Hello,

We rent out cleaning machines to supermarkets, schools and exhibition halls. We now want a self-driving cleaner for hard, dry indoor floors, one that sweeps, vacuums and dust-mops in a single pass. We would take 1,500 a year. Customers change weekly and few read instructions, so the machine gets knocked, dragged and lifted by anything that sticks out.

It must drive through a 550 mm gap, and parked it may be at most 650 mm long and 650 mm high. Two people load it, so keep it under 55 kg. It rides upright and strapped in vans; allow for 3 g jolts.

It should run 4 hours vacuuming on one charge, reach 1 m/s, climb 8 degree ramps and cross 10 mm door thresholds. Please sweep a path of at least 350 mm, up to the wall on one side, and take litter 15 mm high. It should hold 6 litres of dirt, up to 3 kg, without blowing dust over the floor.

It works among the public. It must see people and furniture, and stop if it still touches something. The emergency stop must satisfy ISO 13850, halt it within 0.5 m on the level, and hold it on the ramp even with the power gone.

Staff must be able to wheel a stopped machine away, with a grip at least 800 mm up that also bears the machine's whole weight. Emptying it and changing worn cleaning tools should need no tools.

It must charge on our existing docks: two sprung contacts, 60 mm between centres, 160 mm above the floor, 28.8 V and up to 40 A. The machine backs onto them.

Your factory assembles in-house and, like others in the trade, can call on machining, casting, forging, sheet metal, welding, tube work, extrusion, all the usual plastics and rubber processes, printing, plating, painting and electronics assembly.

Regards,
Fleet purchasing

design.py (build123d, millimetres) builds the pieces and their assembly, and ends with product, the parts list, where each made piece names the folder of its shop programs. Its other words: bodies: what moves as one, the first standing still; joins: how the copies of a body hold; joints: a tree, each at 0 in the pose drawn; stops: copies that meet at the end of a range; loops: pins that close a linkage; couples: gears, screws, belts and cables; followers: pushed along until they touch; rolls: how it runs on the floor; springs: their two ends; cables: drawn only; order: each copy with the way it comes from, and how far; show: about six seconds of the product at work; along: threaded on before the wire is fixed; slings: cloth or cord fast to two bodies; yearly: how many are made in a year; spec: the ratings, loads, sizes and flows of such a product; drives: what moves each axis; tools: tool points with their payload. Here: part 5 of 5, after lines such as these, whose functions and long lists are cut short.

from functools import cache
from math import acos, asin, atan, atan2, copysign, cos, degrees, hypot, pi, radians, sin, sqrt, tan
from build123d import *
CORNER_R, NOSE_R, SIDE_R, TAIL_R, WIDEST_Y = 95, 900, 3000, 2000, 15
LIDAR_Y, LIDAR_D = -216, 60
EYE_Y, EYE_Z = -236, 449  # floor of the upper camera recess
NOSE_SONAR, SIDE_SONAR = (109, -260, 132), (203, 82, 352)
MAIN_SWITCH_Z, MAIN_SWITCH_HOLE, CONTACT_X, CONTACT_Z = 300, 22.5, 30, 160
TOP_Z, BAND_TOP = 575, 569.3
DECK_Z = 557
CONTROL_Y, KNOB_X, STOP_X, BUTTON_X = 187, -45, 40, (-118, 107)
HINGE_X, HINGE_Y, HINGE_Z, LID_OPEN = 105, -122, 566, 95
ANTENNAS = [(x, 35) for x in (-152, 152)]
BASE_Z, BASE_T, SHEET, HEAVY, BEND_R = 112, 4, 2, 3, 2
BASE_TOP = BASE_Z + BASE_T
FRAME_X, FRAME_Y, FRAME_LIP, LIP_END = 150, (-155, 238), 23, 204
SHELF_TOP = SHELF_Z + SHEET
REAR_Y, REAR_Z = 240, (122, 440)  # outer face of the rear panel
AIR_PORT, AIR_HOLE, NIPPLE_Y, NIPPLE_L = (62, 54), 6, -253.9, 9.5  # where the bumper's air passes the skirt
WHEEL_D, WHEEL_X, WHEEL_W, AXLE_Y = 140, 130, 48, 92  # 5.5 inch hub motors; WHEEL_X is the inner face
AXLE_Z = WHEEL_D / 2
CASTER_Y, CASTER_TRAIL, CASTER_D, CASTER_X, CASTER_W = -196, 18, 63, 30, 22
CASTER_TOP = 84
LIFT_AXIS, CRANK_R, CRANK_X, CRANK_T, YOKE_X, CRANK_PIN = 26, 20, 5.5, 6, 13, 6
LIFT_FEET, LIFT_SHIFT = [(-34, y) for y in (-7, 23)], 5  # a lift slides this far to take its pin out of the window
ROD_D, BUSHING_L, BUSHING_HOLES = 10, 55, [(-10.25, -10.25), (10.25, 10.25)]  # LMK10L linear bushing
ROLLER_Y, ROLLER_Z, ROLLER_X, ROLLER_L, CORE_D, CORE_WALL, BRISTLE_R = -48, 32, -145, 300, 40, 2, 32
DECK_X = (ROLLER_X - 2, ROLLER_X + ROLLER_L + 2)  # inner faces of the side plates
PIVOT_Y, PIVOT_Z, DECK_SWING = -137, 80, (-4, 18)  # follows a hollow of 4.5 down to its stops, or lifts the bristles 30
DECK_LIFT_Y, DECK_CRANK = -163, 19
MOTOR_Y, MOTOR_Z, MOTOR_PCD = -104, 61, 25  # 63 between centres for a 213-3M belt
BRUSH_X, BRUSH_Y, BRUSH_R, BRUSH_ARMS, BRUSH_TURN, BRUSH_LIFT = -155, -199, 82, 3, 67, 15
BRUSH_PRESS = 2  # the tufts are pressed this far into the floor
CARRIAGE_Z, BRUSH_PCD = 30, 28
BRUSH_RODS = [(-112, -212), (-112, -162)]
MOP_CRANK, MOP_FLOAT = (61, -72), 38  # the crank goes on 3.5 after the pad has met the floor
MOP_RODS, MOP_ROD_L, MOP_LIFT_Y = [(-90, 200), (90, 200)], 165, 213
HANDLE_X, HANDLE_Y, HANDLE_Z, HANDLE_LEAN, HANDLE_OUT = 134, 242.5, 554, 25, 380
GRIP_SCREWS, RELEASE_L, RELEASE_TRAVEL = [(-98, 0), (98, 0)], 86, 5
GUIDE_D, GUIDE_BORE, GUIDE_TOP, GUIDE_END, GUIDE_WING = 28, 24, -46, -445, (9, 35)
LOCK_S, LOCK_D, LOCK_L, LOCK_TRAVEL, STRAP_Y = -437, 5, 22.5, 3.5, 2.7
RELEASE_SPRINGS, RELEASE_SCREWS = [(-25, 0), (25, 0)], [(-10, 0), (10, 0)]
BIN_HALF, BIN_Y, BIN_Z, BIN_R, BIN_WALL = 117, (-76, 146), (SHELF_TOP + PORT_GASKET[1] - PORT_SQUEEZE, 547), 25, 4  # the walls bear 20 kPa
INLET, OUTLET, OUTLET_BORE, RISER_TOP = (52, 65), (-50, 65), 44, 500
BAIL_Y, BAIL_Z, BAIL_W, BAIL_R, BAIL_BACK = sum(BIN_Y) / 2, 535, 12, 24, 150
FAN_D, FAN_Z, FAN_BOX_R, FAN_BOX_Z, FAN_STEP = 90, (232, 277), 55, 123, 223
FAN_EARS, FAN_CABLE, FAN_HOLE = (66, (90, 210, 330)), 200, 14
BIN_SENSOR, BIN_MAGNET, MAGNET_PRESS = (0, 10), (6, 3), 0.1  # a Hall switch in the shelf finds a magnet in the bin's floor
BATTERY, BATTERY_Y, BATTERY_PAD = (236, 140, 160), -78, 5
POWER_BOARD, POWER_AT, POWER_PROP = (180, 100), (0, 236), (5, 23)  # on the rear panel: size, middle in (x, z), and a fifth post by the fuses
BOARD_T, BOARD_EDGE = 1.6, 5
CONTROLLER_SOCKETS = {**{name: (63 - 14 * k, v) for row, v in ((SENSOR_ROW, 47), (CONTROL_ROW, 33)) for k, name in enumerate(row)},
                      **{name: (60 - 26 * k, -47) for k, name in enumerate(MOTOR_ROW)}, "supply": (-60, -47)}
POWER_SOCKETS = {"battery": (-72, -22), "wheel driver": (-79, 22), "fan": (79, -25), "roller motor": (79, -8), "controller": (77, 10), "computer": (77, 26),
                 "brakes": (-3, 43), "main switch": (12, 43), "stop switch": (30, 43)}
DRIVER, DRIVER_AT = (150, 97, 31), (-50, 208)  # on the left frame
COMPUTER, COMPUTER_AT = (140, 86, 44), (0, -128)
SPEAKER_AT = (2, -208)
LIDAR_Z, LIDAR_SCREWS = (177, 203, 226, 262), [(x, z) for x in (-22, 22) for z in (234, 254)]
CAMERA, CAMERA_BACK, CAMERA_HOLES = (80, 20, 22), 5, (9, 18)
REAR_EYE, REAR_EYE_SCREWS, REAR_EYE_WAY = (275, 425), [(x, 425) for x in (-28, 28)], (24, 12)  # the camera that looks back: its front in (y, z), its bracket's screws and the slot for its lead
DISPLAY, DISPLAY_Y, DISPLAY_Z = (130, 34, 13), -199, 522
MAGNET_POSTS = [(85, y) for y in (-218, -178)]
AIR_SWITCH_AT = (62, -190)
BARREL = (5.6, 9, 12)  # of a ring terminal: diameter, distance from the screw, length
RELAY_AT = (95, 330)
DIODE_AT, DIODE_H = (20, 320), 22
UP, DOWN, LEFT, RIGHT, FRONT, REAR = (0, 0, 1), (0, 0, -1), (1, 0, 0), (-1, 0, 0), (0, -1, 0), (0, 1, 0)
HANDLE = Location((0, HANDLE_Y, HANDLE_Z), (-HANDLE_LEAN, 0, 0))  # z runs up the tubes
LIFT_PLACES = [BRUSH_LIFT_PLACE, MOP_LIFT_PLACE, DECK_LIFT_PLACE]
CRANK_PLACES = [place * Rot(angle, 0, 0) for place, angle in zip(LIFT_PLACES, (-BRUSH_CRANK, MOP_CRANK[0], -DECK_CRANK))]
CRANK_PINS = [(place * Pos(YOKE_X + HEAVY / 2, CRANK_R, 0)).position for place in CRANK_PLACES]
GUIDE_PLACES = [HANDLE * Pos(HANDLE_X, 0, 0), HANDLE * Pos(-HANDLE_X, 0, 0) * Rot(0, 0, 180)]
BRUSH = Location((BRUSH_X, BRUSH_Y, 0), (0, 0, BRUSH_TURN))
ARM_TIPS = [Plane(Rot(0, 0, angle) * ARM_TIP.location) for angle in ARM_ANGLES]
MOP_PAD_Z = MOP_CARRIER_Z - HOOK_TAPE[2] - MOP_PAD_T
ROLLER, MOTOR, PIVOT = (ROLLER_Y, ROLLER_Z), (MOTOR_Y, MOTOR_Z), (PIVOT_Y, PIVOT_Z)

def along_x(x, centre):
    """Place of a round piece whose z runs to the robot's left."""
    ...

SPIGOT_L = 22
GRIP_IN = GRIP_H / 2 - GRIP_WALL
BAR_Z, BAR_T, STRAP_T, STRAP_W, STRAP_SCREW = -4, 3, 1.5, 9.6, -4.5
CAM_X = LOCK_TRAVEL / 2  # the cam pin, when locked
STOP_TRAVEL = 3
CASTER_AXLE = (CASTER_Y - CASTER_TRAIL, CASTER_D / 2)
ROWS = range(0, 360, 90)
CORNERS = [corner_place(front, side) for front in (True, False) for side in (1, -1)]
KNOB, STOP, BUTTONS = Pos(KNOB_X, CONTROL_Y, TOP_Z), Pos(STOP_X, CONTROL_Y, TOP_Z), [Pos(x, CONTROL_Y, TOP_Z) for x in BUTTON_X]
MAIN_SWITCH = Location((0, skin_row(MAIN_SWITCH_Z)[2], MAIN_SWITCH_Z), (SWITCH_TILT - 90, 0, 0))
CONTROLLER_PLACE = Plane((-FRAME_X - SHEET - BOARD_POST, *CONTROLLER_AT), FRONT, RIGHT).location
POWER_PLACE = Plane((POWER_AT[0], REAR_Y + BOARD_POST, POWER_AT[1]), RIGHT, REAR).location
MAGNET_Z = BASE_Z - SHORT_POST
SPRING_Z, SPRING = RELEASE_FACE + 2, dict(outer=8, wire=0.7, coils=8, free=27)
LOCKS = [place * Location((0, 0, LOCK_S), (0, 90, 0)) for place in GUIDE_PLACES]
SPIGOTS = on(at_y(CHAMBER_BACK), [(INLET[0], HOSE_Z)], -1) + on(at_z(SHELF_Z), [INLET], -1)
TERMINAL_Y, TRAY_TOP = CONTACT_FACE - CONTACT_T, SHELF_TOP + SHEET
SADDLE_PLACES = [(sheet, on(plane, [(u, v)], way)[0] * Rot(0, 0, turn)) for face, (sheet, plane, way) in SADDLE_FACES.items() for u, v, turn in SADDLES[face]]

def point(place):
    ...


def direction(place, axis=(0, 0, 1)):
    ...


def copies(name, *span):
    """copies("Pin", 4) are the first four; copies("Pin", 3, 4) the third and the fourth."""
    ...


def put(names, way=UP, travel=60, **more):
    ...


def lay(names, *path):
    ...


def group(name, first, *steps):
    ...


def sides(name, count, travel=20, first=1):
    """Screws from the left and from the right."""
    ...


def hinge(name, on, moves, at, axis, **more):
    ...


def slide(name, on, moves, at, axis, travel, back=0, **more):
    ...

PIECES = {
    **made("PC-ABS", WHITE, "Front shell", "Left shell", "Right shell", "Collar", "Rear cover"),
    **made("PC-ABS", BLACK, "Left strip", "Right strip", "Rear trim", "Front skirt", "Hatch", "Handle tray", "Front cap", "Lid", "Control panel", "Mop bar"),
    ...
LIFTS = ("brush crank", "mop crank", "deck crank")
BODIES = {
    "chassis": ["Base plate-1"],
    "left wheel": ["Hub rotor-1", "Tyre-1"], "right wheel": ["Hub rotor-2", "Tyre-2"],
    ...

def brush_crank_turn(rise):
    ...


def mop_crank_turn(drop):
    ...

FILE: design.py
def deck_crank_turn(swing):
    reach = (CRANK_PINS[2].Z - PIVOT_Z) + (DECK_LIFT_Y - PIVOT_Y) * sin(radians(swing)) - (BASE_Z - LIFT_AXIS - PIVOT_Z) * cos(radians(swing))
    return round(DECK_CRANK + swing - degrees(asin(reach / CRANK_R)), 1)


MOP_DROP = round(CRANK_R * (sin(radians(MOP_CRANK[0])) - sin(radians(MOP_CRANK[1]))), 1)
CRANK_RANGES = [[brush_crank_turn(rise) for rise in (-BRUSH_PRESS, BRUSH_LIFT)], [0, MOP_CRANK[0] - MOP_CRANK[1]], [deck_crank_turn(swing) for swing in DECK_SWING]]
ALONG = direction(HANDLE)
BACK_DOWN = [-v for v in ALONG]
JOINTS = [
    hinge("left wheel", "chassis", "left wheel", (WHEEL_X + WHEEL_W / 2, AXLE_Y, AXLE_Z), LEFT),
    hinge("right wheel", "chassis", "right wheel", (-WHEEL_X - WHEEL_W / 2, AXLE_Y, AXLE_Z), LEFT),
    hinge("caster swivel", "chassis", "caster", (0, CASTER_Y, CASTER_TOP - 12), UP),
    hinge("left caster wheel", "caster", "left caster wheel", (CASTER_X, *CASTER_AXLE), LEFT),
    hinge("right caster wheel", "caster", "right caster wheel", (-CASTER_X, *CASTER_AXLE), LEFT),
    *[hinge(name, "chassis", name, place.position, axis, range=turn) for name, place, axis, turn in zip(LIFTS, LIFT_PLACES, (RIGHT, LEFT, LEFT), CRANK_RANGES)],
    slide("side brush lift", "chassis", "brush carriage", (*BRUSH_RODS[0], BASE_Z - BUSHING_L / 2), UP, BRUSH_LIFT, BRUSH_PRESS),
    hinge("side brush", "brush carriage", "side brush", (BRUSH_X, BRUSH_Y, CARRIAGE_Z + HEAVY), UP),
    slide("mop lift", "chassis", "mop", (*MOP_RODS[0], BASE_TOP + BUSHING_L / 2), DOWN, MOP_DROP),
    hinge("roller lift", "chassis", "deck", (0, *PIVOT), LEFT, range=list(DECK_SWING)),
    hinge("roller", "deck", "roller", (0, *ROLLER), LEFT),  # the bristles throw the dirt rearward, and their V gathers it
    hinge("roller motor", "deck", "roller rotor", (DECK_X[0], *MOTOR), LEFT),
    hinge("fan", "chassis", "impeller", (*OUTLET, FAN_Z[0]), UP),
    hinge("lid", "chassis", "lid", (0, HINGE_Y, HINGE_Z), LEFT, range=[0, LID_OPEN], holds_by=["Hinge base-1", "Hinge arm-1"]),
    slide("bin", "chassis", "bin", (0, BAIL_Y, BIN_Z[0]), UP, 300, comes_out=True, holds_by="hand", after={"lid": LID_OPEN}),
    hinge("bin handle", "bin", "bail", (0, BAIL_Y, BAIL_Z), LEFT, range=[0, 160], slack=True, after={"lid": LID_OPEN}),
    hinge("mode knob", "chassis", "knob", KNOB.position, UP, range=[0, 270], holds_by=["Mode switch-1", "Mode switch shaft-1"]),
    slide("stop button", "chassis", "stop button", STOP.position, DOWN, STOP_TRAVEL, holds_by=["Stop switch-1", "Stop button-1"]),
    slide("handle", "chassis", "handle", (GUIDE_PLACES[0] * Pos(0, 0, GUIDE_TOP)).position, ALONG, HANDLE_OUT, after={"release": RELEASE_TRAVEL, "left lock": LOCK_TRAVEL, "right lock": LOCK_TRAVEL}, holds_by=["Lock pin-1", "Handle guide-1"]),
    slide("release", "handle", "release", HANDLE.position, ALONG, RELEASE_TRAVEL),
    slide("left lock", "handle", "left lock", LOCKS[0].position, RIGHT, LOCK_TRAVEL),
    slide("right lock", "handle", "right lock", LOCKS[1].position, LEFT, LOCK_TRAVEL),
]

FOLLOWERS = [{"joint": joint, "between": [hanger, f"Crank pin-{k}"], "toward": way}
             for k, (joint, hanger, way) in enumerate((("side brush lift", "Brush carriage-1", -1), ("mop lift", "Mop yoke-1", 1), ("roller lift", "Lever plate-1", -1)), 1)]
LOOPS = [{"between": ["release", name], "type": "slot", "at": point(place * Pos(CAM_X, STRAP_Y + STRAP_T / 2, LOCK_S)), "axis": direction(place, (0, 1, 0)), "along": direction(place, (LOCK_TRAVEL, 0, RELEASE_TRAVEL))}
         for name, place in zip(("left lock", "right lock"), GUIDE_PLACES)]

CLINCHED = {  # sheet: what is pressed into it, and from which side
    "Base plate-1": [(copies("Base nut", 4), UP), (copies("Base nut", 5, 10), DOWN)],
    "Mop yoke-1": [(copies("Yoke nut", 2), UP)],
    "Lever plate-1": [(copies("Cap nut", 2), RIGHT)],
    "Left frame-1": [(copies("Frame nut", 3), DOWN), (copies("Driver nut", 4), RIGHT)],
    "Right frame-1": [(copies("Frame nut", 4, 6), DOWN), (copies("Board post", 4), LEFT)],
    "Shelf-1": [(copies("Shelf nut", 3), RIGHT), (copies("Shelf nut", 4, 6), LEFT), (copies("Shelf fitting nut", 8) + copies("Shelf fitting nut", 14, 15), DOWN), (copies("Shelf fitting nut", 9, 11) + copies("Inlet nut", 2), UP),
                (copies("Shelf fitting nut", 12, 13), REAR)],
    "Rear panel-1": [(copies("Rear panel nut", 2), RIGHT), (copies("Rear panel nut", 3, 4), LEFT), (copies("Rear fitting nut", 6) + copies("Rear fitting nut", 11, 12) + copies("Board post", 5, 9), FRONT), (copies("Rear fitting nut", 7, 10), REAR)],
    "Sensor mast-1": [(copies("Mast nut", 2), DOWN)],
    "Computer tray-1": [(copies("Computer nut", 4), DOWN)],
    **{f"Release strap-{k}": [([f"Strap nut-{k}"], BACK_DOWN)] for k in (1, 2)},
}

JOINS = [
    *[[f"Crank pin-{k}", f"Crank-{k}", "press"] for k in (1, 2, 3)],
    *[[tuft, "Brush hub-1", "glue"] for tuft in copies("Bristle tuft", 3)],
    ["Sealing lip-1", "Brush chamber-1", "glue"], ["Front flap-1", "Brush chamber-1", "glue"],
    *[[tape, "Mop carrier-1", "glue"] for tape in copies("Hook tape", 2)],
    *[["Mop pad-1", tape, "glue"] for tape in copies("Hook tape", 2)],  # the pad clings to the hooks, and pulls off for washing
    ["Pivot bush-1", "Lever plate-1", "press"], ["Pivot bush-2", "Drive plate-1", "press"],
    ["Bearing inner ring-1", "Drive shaft-1", "press"], ["Bearing inner ring-2", "Drive shaft-1", "press"], ["Bearing inner ring-3", "Stub axle-1", "press"],
    *[[dog, "Drive shaft-1", "press"] for dog in copies("Drive dog", 2)],
    *[[plug, "Roller core-1", "glue"] for plug in copies("Roller plug", 2)], ["Stub axle-1", "Roller plug-2", "press"],
    *[[row, "Roller core-1", "glue"] for row in copies("Left bristle row", 4) + copies("Right bristle row", 4)],
    *[[f"{piece}-{k}", "Suction hose-1", "clamp"] for piece in ("Hose clip", "Hose spigot") for k in (1, 2)],
    *[[mount, "Fan motor-1", "press"] for mount in copies("Fan mount", 2)], ["Fan grommet-1", "Fan box-1", "press"],
    ["Muffler foam-1", "Fan box-1", "glue"], ["Exhaust gasket-1", "Fan box-1", "glue"], ["Inlet gasket-1", "Shelf-1", "glue"], ["Outlet gasket-1", "Shelf-1", "glue"],
    ["Battery pad-1", "Base plate-1", "glue"], *[[pad, "Battery-1", "glue"] for pad in copies("Top pad", 2)],
    ["Cover gasket-1", "Bin cover-1", "glue"], ["Cover gasket-1", "Dust bin-1", "rests"], ["Bin magnet-1", "Dust bin-1", "press"],
    ["Filter-1", "Dust bin-1", "press"], ["Prefilter-1", "Filter-1", "press"],  # soft push fits, which a hand pulls apart for cleaning
    *[[cushion, "Top ring-1", "glue"] for cushion in copies("Shell cushion", 6)],
    *[[nut, sheet, "press"] for sheet, rows in CLINCHED.items() for nuts, _ in rows for nut in nuts],
    *[[f"Wire saddle-{k}", sheet, "glue"] for k, (sheet, _) in enumerate(SADDLE_PLACES, 1)],
    ["Bumper-1", "Front skirt-1", "glue"], ["Air nipple-1", "Front skirt-1", "glue"],
    *[[magnet, other, how] for magnet in copies("Hatch magnet", 2) for other, how in (("Hatch-1", "glue"), ("Hatch keeper-1", "magnet"))],
    *[[f"Corner window-{k}", shell, "glue"] for k, shell in enumerate(("Front shell-1", "Front shell-1", "Rear cover-1", "Rear cover-1"), 1)],
    *[[f"Laser sensor-{k}", f"Corner window-{k}", "glue"] for k in (1, 2, 3, 4)],
    *[[window, "Front shell-1", "glue"] for window in copies("Camera window", 2)],
    *[[sonar, shell, "press"] for sonar, shell in zip(copies("Nose sonar", 2) + copies("Side sonar", 2), ("Front shell-1", "Front shell-1", "Left strip-1", "Right strip-1"))],
    *[[antenna, "Band-1", "glue"] for antenna in copies("Antenna", 2)], ["Front cap-1", "Band-1", "snap"],
    *[[f"{pin}-{k}", f"{piece}-{k}", "press"] for k in (1, 2) for pin, piece in (("Foot pin", "Handle tube"), ("Grip pin", "Handle tube"), ("Cam pin", "Lock pin"))],
]


def lift_steps(k):
    place = CRANK_PLACES[k - 1]
    out, up = direction(place, LEFT), direction(LIFT_PLACES[k - 1])
    return [group(f"lift {k}", f"Lift bracket-{k}", put([f"Lift motor-{k}", f"Lift shaft-{k}"], [-v for v in out]), put(copies("Lift motor screw", 4 * k - 3, 4 * k), out, 20),
                  put(f"Crank-{k}", out, 20), put(f"Crank set screw-{k}", direction(place, FRONT), 15), put(f"Crank pin-{k}", out, 20)),
            lay(f"@lift {k}", [-LIFT_SHIFT * v for v in out], [150 * v for v in up]), put(copies("Lift foot screw", 2 * k - 1, 2 * k), up, 20)]


def clinch(sheet):
    return [put(nuts, way, 10) for nuts, way in CLINCHED[sheet]]


def saddles(sheet):
    return [put(f"Wire saddle-{k}", direction(place), 10) for k, (name, place) in enumerate(SADDLE_PLACES, 1) if name == sheet]


def bearing(k):
    return [f"Bearing outer ring-{k}", f"Bearing inner ring-{k}"]


def leg_steps(k):
    """One leg of the handle with its lock, built open on the bench; the strap is pulled while the guide slides on."""
    out, rear = (direction(GUIDE_PLACES[k - 1], way) for way in (LEFT, REAR))
    drawn = {**{f"{piece}-{k}": [-LOCK_TRAVEL * v for v in out] for piece in ("Lock pin", "Cam pin")}, **{f"{piece}-{k}": [RELEASE_TRAVEL * v for v in ALONG] for piece in ("Release strap", "Strap nut")}}
    return [group(f"strap {k}", f"Release strap-{k}", *clinch(f"Release strap-{k}")),
            group(f"leg {k}", f"Handle tube-{k}", put(f"Tube foot-{k}", BACK_DOWN), put(f"Foot pin-{k}", out, 30), put(f"@strap {k}", ALONG, 460), put(f"Lock pin-{k}", out, 30), put(f"Cam pin-{k}", rear, 20),
                  put(f"Handle guide-{k}", BACK_DOWN, 420, aside=drawn), put(f"Guide sleeve-{k}", ALONG), put(copies("Sleeve screw", 2 * k - 1, 2 * k), ALONG, 20))]


SIDES = ((1, LEFT, RIGHT), (2, RIGHT, LEFT))  # copy, outward, inward
ORDER = [
    {"put": ["Base plate-1"]}, *clinch("Base plate-1"), put(copies("Grommet", 3), UP, 15), put("Exhaust baffle-1", DOWN), put(copies("Baffle screw", 2), DOWN, 20),
    put(copies("Axle block", 2), DOWN), put(copies("Axle block screw", 8), UP, 20),
    *[put([f"Hub stator-{k}", f"Hub rotor-{k}", f"Tyre-{k}"], DOWN, 150) for k in (1, 2)],
    put(copies("Axle cap", 2), DOWN), put(copies("Axle cap screw", 8), DOWN, 30),
    put(copies("Linear bushing", 2), DOWN), put(copies("Bushing screw", 4), DOWN, 20), put(copies("Mop bushing", 2)), put(copies("Bushing screw", 5, 8), UP, 20),

    group("yoke", "Mop yoke-1", *clinch("Mop yoke-1")),
    group("mop", "Mop carrier-1", put("@yoke"), put(copies("Yoke screw", 2), DOWN, 20),
          put("Mop bar-1", UP, 180), put(copies("Mop screw", 4), DOWN, 20), put(copies("Hook tape", 2), DOWN, 20), put("Mop pad-1", DOWN, 20), put(copies("Mop stop", 2))),
    put("@mop", DOWN, 180), put(copies("Mop rod", 2), UP, 140), put(copies("Rod screw", 3, 4), DOWN, 20), *lift_steps(2),

    group("shaft", "Drive shaft-1", put(copies("Drive dog", 2), LEFT, 20), put(bearing(2), RIGHT), put("Bearing spacer-1", RIGHT)),
    group("roller drive", "Bearing housing-1", put("@shaft", LEFT), put(bearing(1), RIGHT, 30)),
    group("roller", "Roller core-1", put("Roller plug-1", RIGHT, 45), put("Roller plug-2", LEFT, 20), put("Stub axle-1", LEFT, 20), put("Roller spacer-1", LEFT, 20), put(bearing(3), LEFT, 20),
          *[put(f"{hand} bristle row-{k}", direction(along_x(0, ROLLER) * Rot(0, 0, angle - 45), LEFT), 30) for hand in ("Right", "Left") for k, angle in enumerate(ROWS, 1)]),
    *[group(f"spigot {k}", f"Hose spigot-{k}", put(f"Spigot O-ring-{k}", direction(place, DOWN), 10)) for k, place in enumerate(SPIGOTS, 1)],
    group("lever", "Lever plate-1", *clinch("Lever plate-1")),
    group("belt", "Belt-1", lay("Motor pulley-1", (0, ROLLER_Y - MOTOR_Y, ROLLER_Z - MOTOR_Z), (-30, 0, 0))),
    group("deck", "Drive plate-1", put("@roller drive", RIGHT), put(copies("Housing screw", 3), RIGHT, 20), put(["Roller motor-1", "Roller rotor-1"], LEFT), put(copies("Roller motor screw", 3), RIGHT, 20),
          put("Brush chamber-1", LEFT), put(copies("Chamber screw", 3), RIGHT, 20), put("@lever", LEFT), put(copies("Chamber screw", 4, 6), LEFT, 20),
          put("Pulley spacer-1", RIGHT, 40), put("Roller pulley-1", RIGHT, 40), put("Roller pulley set screw-1", UP, 20), put("@belt", RIGHT, 40), put("Motor pulley set screw-1", UP, 20),
          put("Belt guard-1", RIGHT), put(copies("Guard screw", 2), RIGHT, 20),
          put("@roller", LEFT, 330), put("End cap-1", LEFT, 30), put(copies("Thumb screw", 2), LEFT, 20),
          put("Sole plate-1", DOWN, 20), put(copies("Sole screw", 4), DOWN, 20), put(["Sealing lip-1", "Front flap-1"], DOWN, 30), put("@spigot 1", REAR), put(copies("Spigot screw", 2), REAR, 20),
          *[step for k, out, back in SIDES for step in (put(f"Pivot bush-{k}", out, 20), put(f"Pivot sleeve-{k}", back, 12), put(f"Deck hanger-{k}", out, 20), put(f"Pivot screw-{k}", back, 20), put(f"Pivot nut-{k}", out, 10))]),
    put("@deck", DOWN, 120), put(copies("Hanger screw", 4), DOWN, 20), *lift_steps(3), put(copies("Bumper post", 2), DOWN), put(copies("Bumper post screw", 2), UP, 20),
    group("side brush", "Brush carriage-1", put(["Brush motor-1", "Brush shaft-1"]), put(copies("Brush motor screw", 3), DOWN, 20), put(copies("Brush stop", 2)),
          put("Brush hub-1", DOWN, 20), put("Hub screw-1", DOWN, 20), *[put(f"Bristle tuft-{k}", direction(BRUSH * tip.location), 15) for k, tip in enumerate(ARM_TIPS, 1)]),
    put("@side brush", DOWN, 130), put(copies("Brush rod", 2), UP, 100), put(copies("Rod screw", 2), DOWN, 20), *lift_steps(1),
    group("caster", "Caster bracket-1", put(["Caster plate-1", "Caster fork-1", *copies("Caster wheel", 2)], DOWN), put(copies("Caster screw", 4), UP, 40)),
    put("@caster", DOWN), put(copies("Caster foot screw", 4), DOWN, 20),

    put("Hatch keeper-1", DOWN), put(copies("Keeper screw", 2), DOWN, 20), put(copies("Short post", 3, 4), DOWN, 20), put("Magnetic sensor-1", DOWN), put(copies("Magnetic sensor screw", 2), DOWN, 20),
    put("Bumper switch-1"), put(copies("Bumper switch screw", 2), UP, 20), put("Speaker-1"), put(copies("Speaker screw", 2), UP, 20), *saddles("Base plate-1"),
    put("Battery pad-1"), put(copies("Battery cradle", 2)), put(copies("Cradle screw", 4), UP, 20),
    group("hose", "Suction hose-1", put("Hose clip-1", FRONT, 20), put("Hose clip-2", UP, 20)), lay("@hose", (0, SPIGOT_L, 0), (0, 0, -300)),
    group("left frame", "Left frame-1", *clinch("Left frame-1"), put("Rear edge trim-1", LEFT, 10)), put("@left frame", UP, 200),
    group("right frame", "Right frame-1", *clinch("Right frame-1"), put(["Rear edge trim-2", "Upper edge trim-1", "Front edge trim-1", "Lower edge trim-1"], RIGHT, 10)),
    put("@right frame", UP, 200), put(copies("Frame screw", 6), UP, 20),
    group("fan box", "Fan box-1", put("Muffler foam-1", UP, 170), put("Fan mount-1", UP, 70), put(["Fan motor-1", "Fan impeller-1"], UP, 120), put("Fan mount-2", UP, 30), put("Exhaust gasket-1", DOWN, 20),
          put("Fan grommet-1", REAR, 15)),
    group("shelf", "Shelf-1", *clinch("Shelf-1"), *saddles("Shelf-1"), put("@fan box", DOWN), put(copies("Fan box screw", 3), DOWN, 20), put("@spigot 2", DOWN), put(copies("Inlet screw", 2), DOWN, 20),
          put("Bin sensor-1", DOWN, 20), put("Sensor nut-1", DOWN, 30), put("Sensor nut-2", UP, 20), put(["Inlet gasket-1", "Outlet gasket-1"], UP, 20)),
    put("@shelf", UP, 360), *sides("Shelf screw", 3), *saddles("Left frame-1"), *saddles("Right frame-1"),
    group("contacts", "Contact block-1", put(copies("Charging contact", 2), REAR, 20), put(copies("Contact screw", 4) + copies("Ring terminal", 2), FRONT, 50), put(copies("Terminal screw", 2), FRONT, 50)),
    group("rear panel", "Rear panel-1", *clinch("Rear panel-1"), put(copies("Panel edge trim", 2), REAR, 10), *saddles("Rear panel-1"),
          put(["Charge relay-1", "Charge diode-1"], FRONT), put(copies("Relay screw", 4), FRONT, 20), put("@contacts", REAR), put(copies("Block screw", 2), REAR, 20),
          put("Power board-1", REAR), put(copies("Board screw", 5, 9), REAR, 20),
          put("Camera bracket-1", REAR), put(copies("Camera bracket screw", 2), REAR, 20), put("Depth camera-3", REAR), *sides("Camera screw", 2, first=9)),
    put("@rear panel", REAR, 100), *sides("Rear panel screw", 2),
    put("Controller board-1", RIGHT), put(copies("Board screw", 4), RIGHT, 20), put("Wheel driver-1", LEFT), put(copies("Driver screw", 4), LEFT, 20),
    group("mast", "Sensor mast-1", *clinch("Sensor mast-1"), put(["Lidar-1", "Lidar window-1"], FRONT), put(copies("Lidar screw", 4), REAR, 20), put(copies("Depth camera", 2), FRONT), *sides("Camera screw", 4),
          *saddles("Sensor mast-1")),
    put("@mast", FRONT, 100), put(copies("Mast screw", 2), FRONT, 20),
    put("Top ring-1"), put(copies("Ring screw", 6), UP, 20), put(copies("Shell cushion", 6), UP, 10),
    *leg_steps(1), *leg_steps(2),
    group("release", "Release button-1", put("Release bar-1", ALONG), put(copies("Release screw", 2), ALONG, 20)),
    group("handle", "Lower grip-1", put("@leg 1", BACK_DOWN, 30), put("@leg 2", BACK_DOWN, 30), *sides("Grip pin", 1, 40), put("@release", ALONG), put(copies("Strap screw", 2), ALONG, 20),
          put(copies("Release spring", 2), ALONG), put("Upper grip-1", ALONG), put(copies("Grip screw", 2), BACK_DOWN, 20)),
    put("@handle", ALONG, 460), *sides("Guide screw", 4),
    group("battery", "Battery-1", put(copies("Top pad", 2), UP, 20)), put("@battery", UP, 400),
    put("Battery clamp-1", UP, 200), put(copies("Clamp screw", 2), UP, 20),
    group("computer", "Computer tray-1", *clinch("Computer tray-1"), put("Computer-1"), put(copies("Computer screw", 4), UP, 20)),
    lay("@computer", (0, 0, 20), (0, 20, 0), (0, 0, 200)), put(copies("Computer tray screw", 4), UP, 20),
    put("Bin well-1", UP, 280), put(copies("Well screw", 4), UP, 20),
    group("display", "Display bracket-1", put("LED display-1", FRONT), put(copies("Display screw", 2), REAR, 20)), put("@display"), put(copies("Display foot screw", 2), UP, 20),
    put(copies("Band post", 4) + copies("Short post", 2), UP, 20),

    group("skirt", "Front skirt-1", put("Air nipple-1", REAR, 20), put("Bumper-1", FRONT, 150)), put("@skirt", FRONT, 180), put(copies("Skirt screw", 4), UP, 20),
    put("Rear trim-1", REAR, 100),
    *[step for (k, out, _), side in zip(SIDES, ("Left", "Right")) for step in (group(f"{side} strip", f"{side} strip-1", put(f"Side sonar-{k}", out, 30)), put(f"@{side} strip", out, 100))],
    put(copies("Skirt screw", 5, 10), UP, 20), put(copies("Trim screw", 4), UP, 130),
    group("collar", "Collar-1", put("Handle tray-1")), put("@collar", REAR, 120), put(copies("Tray screw", 2), UP, 20),
    put("Left shell-1", LEFT, 100), put("Right shell-1", RIGHT, 100),
    *[group(f"corner {k}", f"Corner window-{k}", put(f"Laser sensor-{k}", direction(place, RIGHT), 20)) for k, place in enumerate(CORNERS, 1)],
    group("nose", "Front shell-1", put(["@corner 1"], direction(CORNERS[0], LEFT), 20), put(["@corner 2"], direction(CORNERS[1], LEFT), 20), put(copies("Camera window", 2), FRONT), put(copies("Nose sonar", 2), FRONT, 30)),
    put("@nose", FRONT, 200), put(copies("Lower shell screw", 6), DOWN, 20), put(copies("Upper shell screw", 6), UP, 20),
    group("tail", "Rear cover-1", put(["@corner 3"], direction(CORNERS[2], LEFT), 20), put(["@corner 4"], direction(CORNERS[3], LEFT), 20), put("Main switch-1", direction(MAIN_SWITCH)), put("Main switch nut-1", direction(MAIN_SWITCH, DOWN))),
    put("@tail", REAR, 250), put(copies("Cover screw", 4), REAR, 60),

    group("controls", "Control panel-1", put(["Mode switch-1", "Mode switch shaft-1"], DOWN), put("Mode switch nut-1", UP, 20), put("Knob-1", UP, 20), put("Knob set screw-1", REAR, 30),
          put("Legend disc-1"), put(["Stop switch-1", "Stop button-1"]), put("Stop switch nut-1", DOWN), put(copies("Push button", 2)), put(copies("Button nut", 2), DOWN)),
    group("band", "Band-1", put("@controls"), put(copies("Panel screw", 4), DOWN, 20), put(copies("Antenna", 2), UP, 30)),
    put("@band", UP, 100), put(copies("Band screw", 4), UP, 20),
    group("bin cover", "Bin cover-1", put("Cover gasket-1", DOWN, 20)),
    group("bin", "Dust bin-1", put("Bin magnet-1", DOWN, 10), put("Filter-1", UP, 260), put("Prefilter-1", UP, 260), put(copies("Bin washer", 2), UP, 30), put("Bin handle-1", UP, 30), *sides("Bin rivet", 1), put("@bin cover")),
    put("@bin", UP, 300),
    group("lid", "Lid-1", *[put([f"Hinge base-{k}", f"Hinge arm-{k}"], DOWN) for k in (1, 2)], put(copies("Lid screw", 4), DOWN, 20)),
    put("@lid", UP, 80), put(copies("Hinge screw", 4), UP, 20), put("Front cap-1"),
    group("hatch", "Hatch-1", put(copies("Hatch magnet", 2), RIGHT, 20)), put("@hatch", LEFT),
]


def lead(d, finish, *way, end_on="chassis", loose=2):
    """A cable through its corners, which are rounded; its last point may ride on a moving body."""
    way = [Vector(p) for p in way]
    runs = [(b - a).normalized() for a, b in zip(way, way[1:])]
    points = [(way[0], runs[0])]
    for corner, before, after in zip(way[1:], runs, runs[1:]):
        reach = CABLE_BEND * d * tan(radians(before.get_angle(after)) / 2)
        points += [(corner - before * reach, before), (corner + after * reach, after)]
    points.append((way[-1], runs[-1]))
    points = [b for a, b in zip([None] + points, points) if a is None or (b[0] - a[0]).length > 2]
    if end_on != "chassis":
        points = points[:-1 - loose] + points[-1:]
    return {"d": d, "finish": finish, "through": [[end_on if k == len(points) else "chassis", [round(v, 1) for v in p], [round(v, 3) for v in run]] for k, (p, run) in enumerate(points, 1)]}


def controller(socket):
    return (CONTROLLER_PLACE * Pos(*CONTROLLER_SOCKETS[socket], BOARD_T)).position


def power(socket):
    return (POWER_PLACE * Pos(*POWER_SOCKETS[socket], BOARD_T)).position


def flat_plug(socket, x, rise=0):
    """A lead that leaves a flat plug over the power board's edge, and its first corner at x."""
    u, v = POWER_SOCKETS[socket]
    mouth = (POWER_PLACE * Pos(copysign(POWER_BOARD[0] / 2, u), v + rise, BOARD_T + 4)).position
    return mouth, (x, mouth.Y, mouth.Z)


def lift_lead(k):
    return (LIFT_PLACES[k] * Pos(-24.7, 62, 0)).position


def laser_lead(k):
    return (CORNERS[k] * Pos(CORNER_R - 8, 0, 0)).position

CABLE_BEND, RED, DARK, GREY = 3.3, "red rubber", "black rubber", "grey rubber"
BATTERY_FACE, DRIVER_X, CONTACT_BACK = BATTERY_Y + BATTERY[1] / 2 + 12, FRAME_X + 14, TERMINAL_Y - BARREL[2]
DRIVER_TOP, BARREL_Z, DIODE_FACE = DRIVER_AT[1] + DRIVER[1] / 2, CONTACT_Z - BARREL[1], REAR_Y - SHEET - DIODE_H
COMPUTER_X, RELAY_FACE, AXLE_END = COMPUTER[0] / 2, REAR_Y - SHEET - 40, WHEEL_X + 10

# Rails
#   Battery 25.6 V, its own 60 A fuse, 6 mm2 to the power board.
#   Wheels 25.6 V, 26 A peak, 30 A fuse, 4 mm2: two 30 A relays in series, wheel driver.
#   Cleaning 25.6 V, 18.5 A, two more relays: fan 14 A (20 A fuse, 2.5 mm2), roller motor 3 A and the controller's four bridges 1.5 A (10 A fuse).
#   Switched 25.6 V, 1.8 A, 3 A fuse, through the main switch: controller logic, the 12 V converter, the relays' coils and the brakes.
#   12 V, 3 A, power board: computer, which feeds lidar, cameras, display and speaker. 5 V, 1 A and 3.3 V, controller: sensors and encoders.
#   Charge 28.8 V, 40 A on 6 mm2: contacts, charge relay, ideal diode, battery. The dock's own voltage shuts the relay, so a flat or switched-off robot charges; the diode keeps
#   the battery off the contacts, and the controller reads their voltage.
# Stop circuit
#   Each contact of the stop button drops one relay of each branch. The first relay charges the drivers through a resistor; the second, which the controller must also ask for, bridges it.
#   The brakes lift only with the second channel, or with the main switch at "push": 12 N m stop 49 kg from 1 m/s, the wheel driver's cap, in 0.22 m, and hold it on 10 degrees with 5.8.
# Drives and inputs
#   Hub motors: wheel driver, one cable each with phases, brake, Hall sensors and encoder. Roller motor and fan: built-in drivers, speed and tachometer lines from the controller.
#   Side brush and three lifts: a DRV8871 each, one six-core cable with the encoder. Sensors, switches and buttons: a four-core cable each to the controller.
#   The CAN leads (JST XA, 3 pins) and the dock's sense lead (Micro-Fit, 2 pins) fit no sensor socket (JST PH, 4 pins).
#   CAN joins controller, computer, wheel driver and battery. The worm gears hold the lifts. Side brush and mop find their zero on their stop tubes, and the deck where its
#   crank takes up its weight, at a current limit of 0.36 A.
# All leads are laid and plugged to the boards before the covers go on. Those to a cover end in a plug at the device, with slack to hold the cover 100 off.
CABLES = [
    lead(5, RED, *flat_plug("battery", 128, 5.5), (128, 190, 219.5), (113, 130, 248), (113, 76, 248), (90, 40, 248), (90, BATTERY_FACE, 248)),  # battery plus
    lead(5, DARK, *flat_plug("battery", 128, -5.5), (128, 190, 208.5), (113, 130, 238), (113, 64, 238), (102, 30, 248), (102, BATTERY_FACE, 248)),  # battery minus
    lead(4.5, RED, *flat_plug("wheel driver", 128, -3.5), (158, 251.6, 302.5), (158, 8, 302.5), (158, 8, DRIVER_TOP)),  # wheel driver plus
    lead(4.5, DARK, *flat_plug("wheel driver", 124, 3.5), (128, 251.6, 307.5), (158, 251.6, 307.5), (158, 0, 307.5), (158, 0, DRIVER_TOP)),  # wheel driver minus
    lead(3, GREY, power("brakes"), (3, 268, 279), (40, 268, 290), (110, 260, 322), (158, 244, 326), (158, 200, 314), (158, -8, 314), (158, -8, DRIVER_TOP)),  # brakes
    lead(4, RED, *flat_plug("fan", -124, 3.5), (-124, 222, 214.5), (-48, 222, 202.6), (-48, OUTLET[1] + 24, FAN_CABLE + 2.6)),  # fan plus
    lead(4, DARK, *flat_plug("fan", -124, -3.5), (-124, 222, 207.5), (-48, 222, 197.4), (-48, OUTLET[1] + 24, FAN_CABLE - 2.6)),  # fan minus
    lead(4, DARK, *flat_plug("roller motor", -152), (-158, 244, 162), (-158, -164, 162), (14, -164, 162), (14, -164, 102), (14, -100, 61), (DECK_X[0] + 76, MOTOR_Y + 4, MOTOR_Z), end_on="deck"),  # roller motor supply
    lead(4, DARK, *flat_plug("controller", -158), (-164, 246, 162), (-164, 20, 162), (-164, 20, 280), (-188, 20, 284), (-188, 20, 318), controller("supply")),  # controller supply
    lead(4, DARK, *flat_plug("computer", -122), (-122, 216, 262), (-106, 180, 282), (-106, 84, 282), (-144, 84, 282), (-144, 84, 312), (-144, -96, 312), (-COMPUTER_X, -96, 312)),  # computer supply
    lead(5, RED, (22, CONTACT_BACK, BARREL_Z), (22, 252, 151), (22, 232, 166), (22, 156, 166), (22, 156, 318), (95, 156, 318), (RELAY_AT[0], RELAY_FACE, 318)),  # charge plus, contact to relay
    lead(2, RED, (105, RELAY_FACE, 318), (105, 184, 318), (105, 184, 334), (105, RELAY_FACE, 334)),  # charge relay coil
    lead(5, RED, (RELAY_AT[0], RELAY_FACE, 342), (95, 176, 342), (34, 176, 328), (34, DIODE_FACE, 328)),  # charge plus, relay to diode
    lead(5, RED, (6, DIODE_FACE, 328), (6, 168, 328), (6, 168, 278), (94, 168, 278), (94, 74, 278), (94, 74, 218), (94, 24, 218), (90, 16, 218), (90, BATTERY_FACE, 218)),  # charge plus, diode to battery
    lead(5, DARK, (-22, CONTACT_BACK, BARREL_Z), (-22, 252, 151), (-22, 232, 160), (-22, 180, 160), (36, 180, 160), (36, 90, 160), (36, 90, 218), (102, 90, 218), (102, BATTERY_FACE, 218)),  # charge minus
    lead(7, DARK, (DRIVER_X, -20, DRIVER_TOP), (166, -20, 304), (166, 138, 304), (162, 138, 134), (60, 138, 134), (60, 138, 70), (60, 92, 70), (AXLE_END, AXLE_Y, AXLE_Z)),  # left hub motor
    lead(7, DARK, (DRIVER_X, -40, DRIVER_TOP), (166, -40, 312), (166, 146, 312), (160, 146, 130), (46, 148, 130), (46, 92, 130), (46, 92, 70), (-AXLE_END, AXLE_Y, AXLE_Z)),  # right hub motor
    lead(3, GREY, power("main switch"), (-12, 270, 279), (-22, 270, 292), (-22, 270, 340), (-90, 268, 340), (-90, 260, 300), (-10.5, 260, MAIN_SWITCH_Z)),  # main switch
    lead(3, GREY, power("stop switch"), (-30, 270, 279), (-32, 270, 324), (-32, 248, 324), (94, 246, 336), (94, 246, 462), (40, 246, 462), (40, 186, 462), (STOP_X, CONTROL_Y, TOP_Z - 46)),  # stop button
    lead(4, GREY, controller("side brush"), (-188, -100, 318), (-188, -100, 152), (-162, -100, 152), (-155, -199, 152), (BRUSH_X, BRUSH_Y, CARRIAGE_Z + HEAVY + 73), end_on="brush carriage"),  # side brush motor
    lead(4, GREY, controller("brush lift"), (-192, -74, 318), (-189, -106, 318), (-189, -106, 166), (-162, -106, 166), (-162, -168, 166), (-30, -168, 166), (-30, -202, 166), (-30, -206, 142), (-30, -234, 142), lift_lead(0)),  # side brush lift
    lead(4, GREY, controller("deck lift"), (-188, -48, 318), (-188, -48, 282), (-158, -48, 282), (-158, -178, 282), (10, -178, 282), (10, -178, 166), (10, -168, 156), (10, -168, 92), (10, -236, 92), (52, -236, 92), (62, -226, 92), (102, -226, 92), (110, -226, 86), lift_lead(2)),  # roller lift
    lead(4, GREY, controller("mop lift"), (-188, -22, 318), (-188, 14, 318), (-188, 14, 282), (-164, 14, 278), (-164, 14, 174), (-164, -2, 166), (-164, -2, 142), (78, -2, 142), (78, 151, 142), lift_lead(1)),  # mop lift
    lead(3, GREY, controller("roller motor"), (-192, -46, 398), (-192, -46, 276), (-160, -46, 276), (-160, -176, 276), (6, -176, 276), (6, -176, 152), (6, -164, 146), (6, -164, 102), (6, -108, 61), (DECK_X[0] + 76, MOTOR_Y - 4, MOTOR_Z), end_on="deck"),  # roller motor speed
    lead(3, GREY, controller("fan"), (-188, -34, 398), (-188, -34, 382), (-188, -44, 376), (-188, -44, 282), (-156, -44, 282), (-156, 154, 282), (-156, 154, 200), (-53.5, 154, 200), (-53.5, OUTLET[1] + 23.7, FAN_CABLE)),  # fan speed
    lead(3, GREY, controller("computer"), (-190, -102, 398), (-190, -102, 432), (-144, -102, 432), (-144, -102, 312), (-88, -102, 312), (-82, -108, 312), (-COMPUTER_X, -108, 312)),  # CAN to the computer
    lead(3, GREY, controller("wheel driver"), (-190, -90, 398), (-190, -130, 398), (-156, -130, 398), (-156, -130, 292), (-156, -176, 292), (156, -176, 292), (156, -100, 292), (156, -100, 274), (164, -100, 268), (DRIVER_X, -100, DRIVER_TOP)),  # CAN to the wheel driver
    lead(3, GREY, controller("battery"), (-188, -74, 398), (-188, -74, 322), (-188, -96, 322), (-188, -96, 148), (-158, -96, 148), (-158, -2, 148), (96, -2, 148), (96, 20, 148), (96, 20, 188), (96, BATTERY_FACE, 188)),  # CAN to the battery
    lead(3, GREY, controller("dock"), (-192, -19, 398), (-192, -40, 398), (-192, -40, 284), (-162, -40, 284), (-162, 162, 284), (-142, 162, 284), (-142, 162, 330), (-142, 222, 330), (-100, 222, 346), (RELAY_AT[0] - 16, 222, 346)),  # dock voltage, and the return of the charge relay's coil
    lead(3, GREY, controller("bin sensor"), (-190, -62, 398), (-190, -62, 434), (-190, -106, 434), (-142, -106, 434), (-142, -106, 298), (-126, -106, 294), (-126, -106, 248), (-126, -4, 248), (-32, -4, 248), (-26, 10, 248), (0, 10, 248), (*BIN_SENSOR, SHELF_TOP - 25)),  # bin sensor
    lead(3, GREY, controller("mode switch"), (-190, -6, 398), (-190, 66, 398), (-126, 66, 398), (-126, 66, 518), (-126, 156, 518), (-46, 156, 518), (-46, 186, 518), (KNOB_X, CONTROL_Y, TOP_Z - 20)),  # mode switch
    lead(3, GREY, controller("right button"), (-188, 10, 398), (-188, 10, 378), (-188, 30, 378), (-188, 34, 394), (-188, 70, 394), (-130, 70, 394), (-130, 70, 516), (-130, 156, 516), (-118, 162, 516), (-118, 186, 516), (BUTTON_X[0], CONTROL_Y, TOP_Z - 30)),  # right button
    lead(3, GREY, controller("left button"), (-186, 22, 398), (-186, 48, 398), (-186, 54, 402), (-186, 68, 402), (-134, 68, 402), (-134, 68, 512), (-134, 158, 512), (106, 158, 512), (106, 186, 512), (BUTTON_X[1], CONTROL_Y, TOP_Z - 30)),  # left button
    lead(3, GREY, controller("left nose sonar"), (-184, -102, 412), (-184, -134, 412), (-160, -134, 412), (-160, -134, 294), (-160, -180, 294), (40, -180, 294), (40, -180, 132), (40, -234, 132), (40, -234, 160), (88, -234, 160), (88, -170, 160), (120, -170, 160), (109, -226, 134), (NOSE_SONAR[0], NOSE_SONAR[1] + 18, NOSE_SONAR[2])),  # left nose sonar
    lead(3, GREY, controller("right nose sonar"), (-186, -90, 412), (-186, -90, 438), (-186, -110, 438), (-142, -110, 438), (-142, -110, 300), (-126, -110, 296), (-126, -110, 132), (-126, -216, 132), (-126, -216, 164), (-44, -216, 164), (-44, -238, 164), (-109, -226, 164), (-109, -226, 132), (-NOSE_SONAR[0], NOSE_SONAR[1] + 18, NOSE_SONAR[2])),  # right nose sonar
    lead(3, GREY, controller("left side sonar"), (-190, -18, 412), (-190, -2, 412), (-190, 4, 402), (-190, 72, 402), (-128, 72, 402), (-128, 152, 402), (126, 152, 402), (126, 82, 402), (156, 82, 402), (156, 82, 352), (SIDE_SONAR[0] - 18, *SIDE_SONAR[1:])),  # left side sonar
    lead(3, GREY, controller("right side sonar"), (-184, -6, 412), (-184, -6, 432), (-158, -6, 432), (-158, 62, 432), (-158, 62, 352), (-158, 82, 352), (18 - SIDE_SONAR[0], *SIDE_SONAR[1:])),  # right side sonar
    lead(3, GREY, controller("left front laser"), (-186, -74, 412), (-186, -104, 412), (-188, -110, 412), (-188, -138, 412), (-156, -138, 412), (-156, -138, 296), (-156, -176, 296), (160, -176, 296), (160, -152, 296), (160, -152, 132), (160, -202, 132), laser_lead(0)),  # left front laser
    lead(3, GREY, controller("right front laser"), (-186, -62, 412), (-186, -62, 432), (-186, -76, 432), (-182, -82, 432), (-182, -96, 432), (-182, -96, 162), (-182, -180, 162), (-182, -180, 132), laser_lead(1)),  # right front laser
    lead(3, GREY, controller("left rear laser"), (-190, 10, 412), (-190, 26, 412), (-190, 32, 406), (-190, 72, 406), (-128, 72, 406), (-128, 156, 406), (116, 156, 406), (116, 156, 296), (156, 156, 296), (156, 156, 132), (156, 222, 132), (168, 228, 132), laser_lead(2)),  # left rear laser
    lead(3, GREY, controller("right rear laser"), (-186, 22, 412), (-186, 74, 412), (-158, 74, 412), (-158, 226, 412), (-158, 226, 176), (-168, 226, 170), (-168, 226, 132), laser_lead(3)),  # right rear laser
    lead(3, GREY, controller("bumper"), (-186, -46, 412), (-186, -74, 412), (-186, -80, 406), (-186, -138, 406), (-160, -138, 406), (-160, -138, 298), (-160, -180, 298), (46, -180, 298), (46, -180, 178), (46, -190, 172), (46, -190, 156), (62, -190, 152), (AIR_SWITCH_AT[0], AIR_SWITCH_AT[1], BASE_TOP + 20)),  # bumper switch
    lead(3, GREY, controller("magnetic sensor"), (-190, -34, 412), (-190, -58, 412), (-187, -58, 442), (-187, -114, 442), (-138, -114, 442), (-138, -114, 294), (-123, -115, 290), (-123, -115, 162), (-123, -160, 162), (12, -158, 162), (12, -158, 104), (112, -158, 104), (112, -202, 104), (112, -202, 50), (MAGNET_POSTS[0][0] + 9, -202, MAGNET_Z - 7)),  # magnetic sensor
    lead(3, DARK, (-COMPUTER_X, -160, 312), (-86, -160, 312), (-86, -216, 312), (-16, -216, 312), (-16, LIDAR_Y, LIDAR_Z[3])),  # lidar
    lead(4, DARK, (-COMPUTER_X, -148, 312), (-90, -148, 312), (-90, -148, 340), (0, -148, 340), (0, -148, 444), (0, EYE_Y + CAMERA_BACK + CAMERA[2], 444)),  # upper camera
    lead(4, DARK, (-COMPUTER_X, -136, 312), (-90, -136, 312), (-90, -136, 340), (0, -136, 340), (0, -164, 340), (0, -164, 420), (0, -213, 420)),  # lower camera
    lead(4, DARK, (COMPUTER_X, -134, 312), (140, -134, 312), (140, -134, 425), (140, 154, 425), (0, 154, 425), (0, REAR_EYE[0] - CAMERA[2], REAR_EYE[1])),  # rear camera
    lead(3, DARK, (-COMPUTER_X, -124, 312), (-88, -124, 312), (-88, -144, 312), (-88, -144, 344), (0, -144, 344), (0, -144, 514), (0, DISPLAY_Y, DISPLAY_Z - 8)),  # display
    lead(3, DARK, (COMPUTER_X, -160, 312), (84, -160, 312), (84, -184, 312), (40, -184, 312), (40, -184, 170), (2, -184, 170), (2, -208, 170), (*SPEAKER_AT, BASE_TOP + 22)),  # speaker
    lead(2, DARK, (COMPUTER_X, -100, 312), (146, -100, 312), (146, 34, 312), (146, 34, 536), (152, 34, 542), (*ANTENNAS[1], DECK_Z)),  # left antenna
    lead(2, DARK, (COMPUTER_X, -110, 312), (86, -110, 312), (86, -110, 296), (86, -81, 296), (-124, -81, 296), (-124, 34, 296), (-124, 34, 518), (-152, 34, 518), (*ANTENNAS[0], DECK_Z)),  # right antenna
    lead(4, "clear", (AIR_SWITCH_AT[0], AIR_SWITCH_AT[1] - 14, BASE_TOP + 14), (62, -214, 130), (62, -220, 128), (62, -238, 128), (110, -238, 128), (110, -208, 128), (110, -208, 54), (96, -229, 54), (62, -229, 54), (AIR_PORT[0], NIPPLE_Y + NIPPLE_L, AIR_PORT[1])),  # air tube of the bumper
]

product = {
    "name": "Commercial floor cleaning robot",
    "yearly": 1500,
    "pieces": PIECES,
    "bodies": BODIES,
    "joins": JOINS,
    "joints": JOINTS,
    "loops": LOOPS,
    "followers": FOLLOWERS,
    "couples": [{"follows": "roller motor", "drive": "roller", "between": ["Motor pulley-1", "Roller pulley-1"], "belt": "Belt-1"}],
    "stops": [{"joint": "bin", "at": 0, "between": ["Dust bin-1", "Bin well-1"]},
              {"joint": "side brush lift", "at": BRUSH_LIFT, "between": ["Brush stop-1", "Linear bushing-1"]}, {"joint": "mop lift", "at": 0, "between": ["Mop stop-1", "Base plate-1"]},
              {"joint": "roller lift", "at": DECK_SWING[0], "between": ["Lever plate-1", "Base plate-1"]},
              {"joint": "handle", "at": 0, "between": ["Lower grip-1", "Guide sleeve-1"]}, {"joint": "handle", "at": HANDLE_OUT, "between": ["Tube foot-1", "Guide sleeve-1"]},
              {"joint": "release", "at": 0, "between": ["Release button-1", "Lower grip-1"]}, {"joint": "release", "at": RELEASE_TRAVEL, "between": ["Release bar-1", "Upper grip-1"]}],
    "springs": [{"copy": f"Release spring-{k}", "from": ["release", point(HANDLE * Pos(*seat, SPRING_Z))], "to": ["handle", point(HANDLE * Pos(*seat, GRIP_IN))]} for k, seat in enumerate(RELEASE_SPRINGS, 1)],
    "slings": [["Suction hose-1", "chassis", "deck"]],  # a spiral hose, which bends and shortens as the deck rises and never stops it
    "drives": [
        *[{"joint": name, "by": [f"Hub stator-{k}", f"Hub rotor-{k}"], "rated": 5.5, "peak": 16, "speed": 985, "brake": True} for k, name in enumerate(("left wheel", "right wheel"), 1)],
        *[{"joint": name, "by": [f"Lift motor-{k}", f"Lift shaft-{k}"], "rated": 1.4, "peak": 2.4, "speed": 60, "brake": True} for k, name in enumerate(LIFTS, 1)],  # the brake is the self-locking worm
        {"joint": "side brush", "by": ["Brush motor-1", "Brush shaft-1"], "rated": 0.4, "peak": 1.2, "speed": 900},
        {"joint": "roller", "by": ["Roller motor-1", "Roller rotor-1"], "rated": 0.45, "peak": 1.2, "speed": 6000},
        {"joint": "fan", "by": ["Fan motor-1", "Fan impeller-1"], "rated": 0.06, "peak": 0.1, "speed": 240000},
    ],
    "tools": [{"on": "Dust bin-1", "at": [0, BAIL_Y, sum(BIN_Z) / 2], "payload_kg": 3}],
    "rolls": {"along": list(FRONT), "wheels": [["left wheel", "Tyre-1"], ["right wheel", "Tyre-2"], ["left caster wheel", "Caster wheel-1"], ["right caster wheel", "Caster wheel-2"]]},
    "cables": CABLES,
    "order": ORDER,
    "show": [
        {"move": {"mop crank": mop_crank_turn(MOP_PAD_Z - 0.1), "side brush": 360, "roller": 720, "fan": 1440}, "seconds": 1},
        {"move": {"roll": 400, "side brush": 1440, "roller": 2880, "fan": 5760}, "seconds": 2, "steady": True},
        {"move": {"mop crank": 0, "brush crank": CRANK_RANGES[0][1], "deck crank": CRANK_RANGES[2][1]}, "seconds": 1},
        {"move": {"lid": LID_OPEN, "release": RELEASE_TRAVEL}, "seconds": 1},
        {"move": {"handle": HANDLE_OUT, "bin": 200}, "seconds": 1.5},
    ],
    "spec": {"size": [None, 558, 592], "grams": 46000, "volts": 25.6, "watts": 193, "run_hours": 4},
}
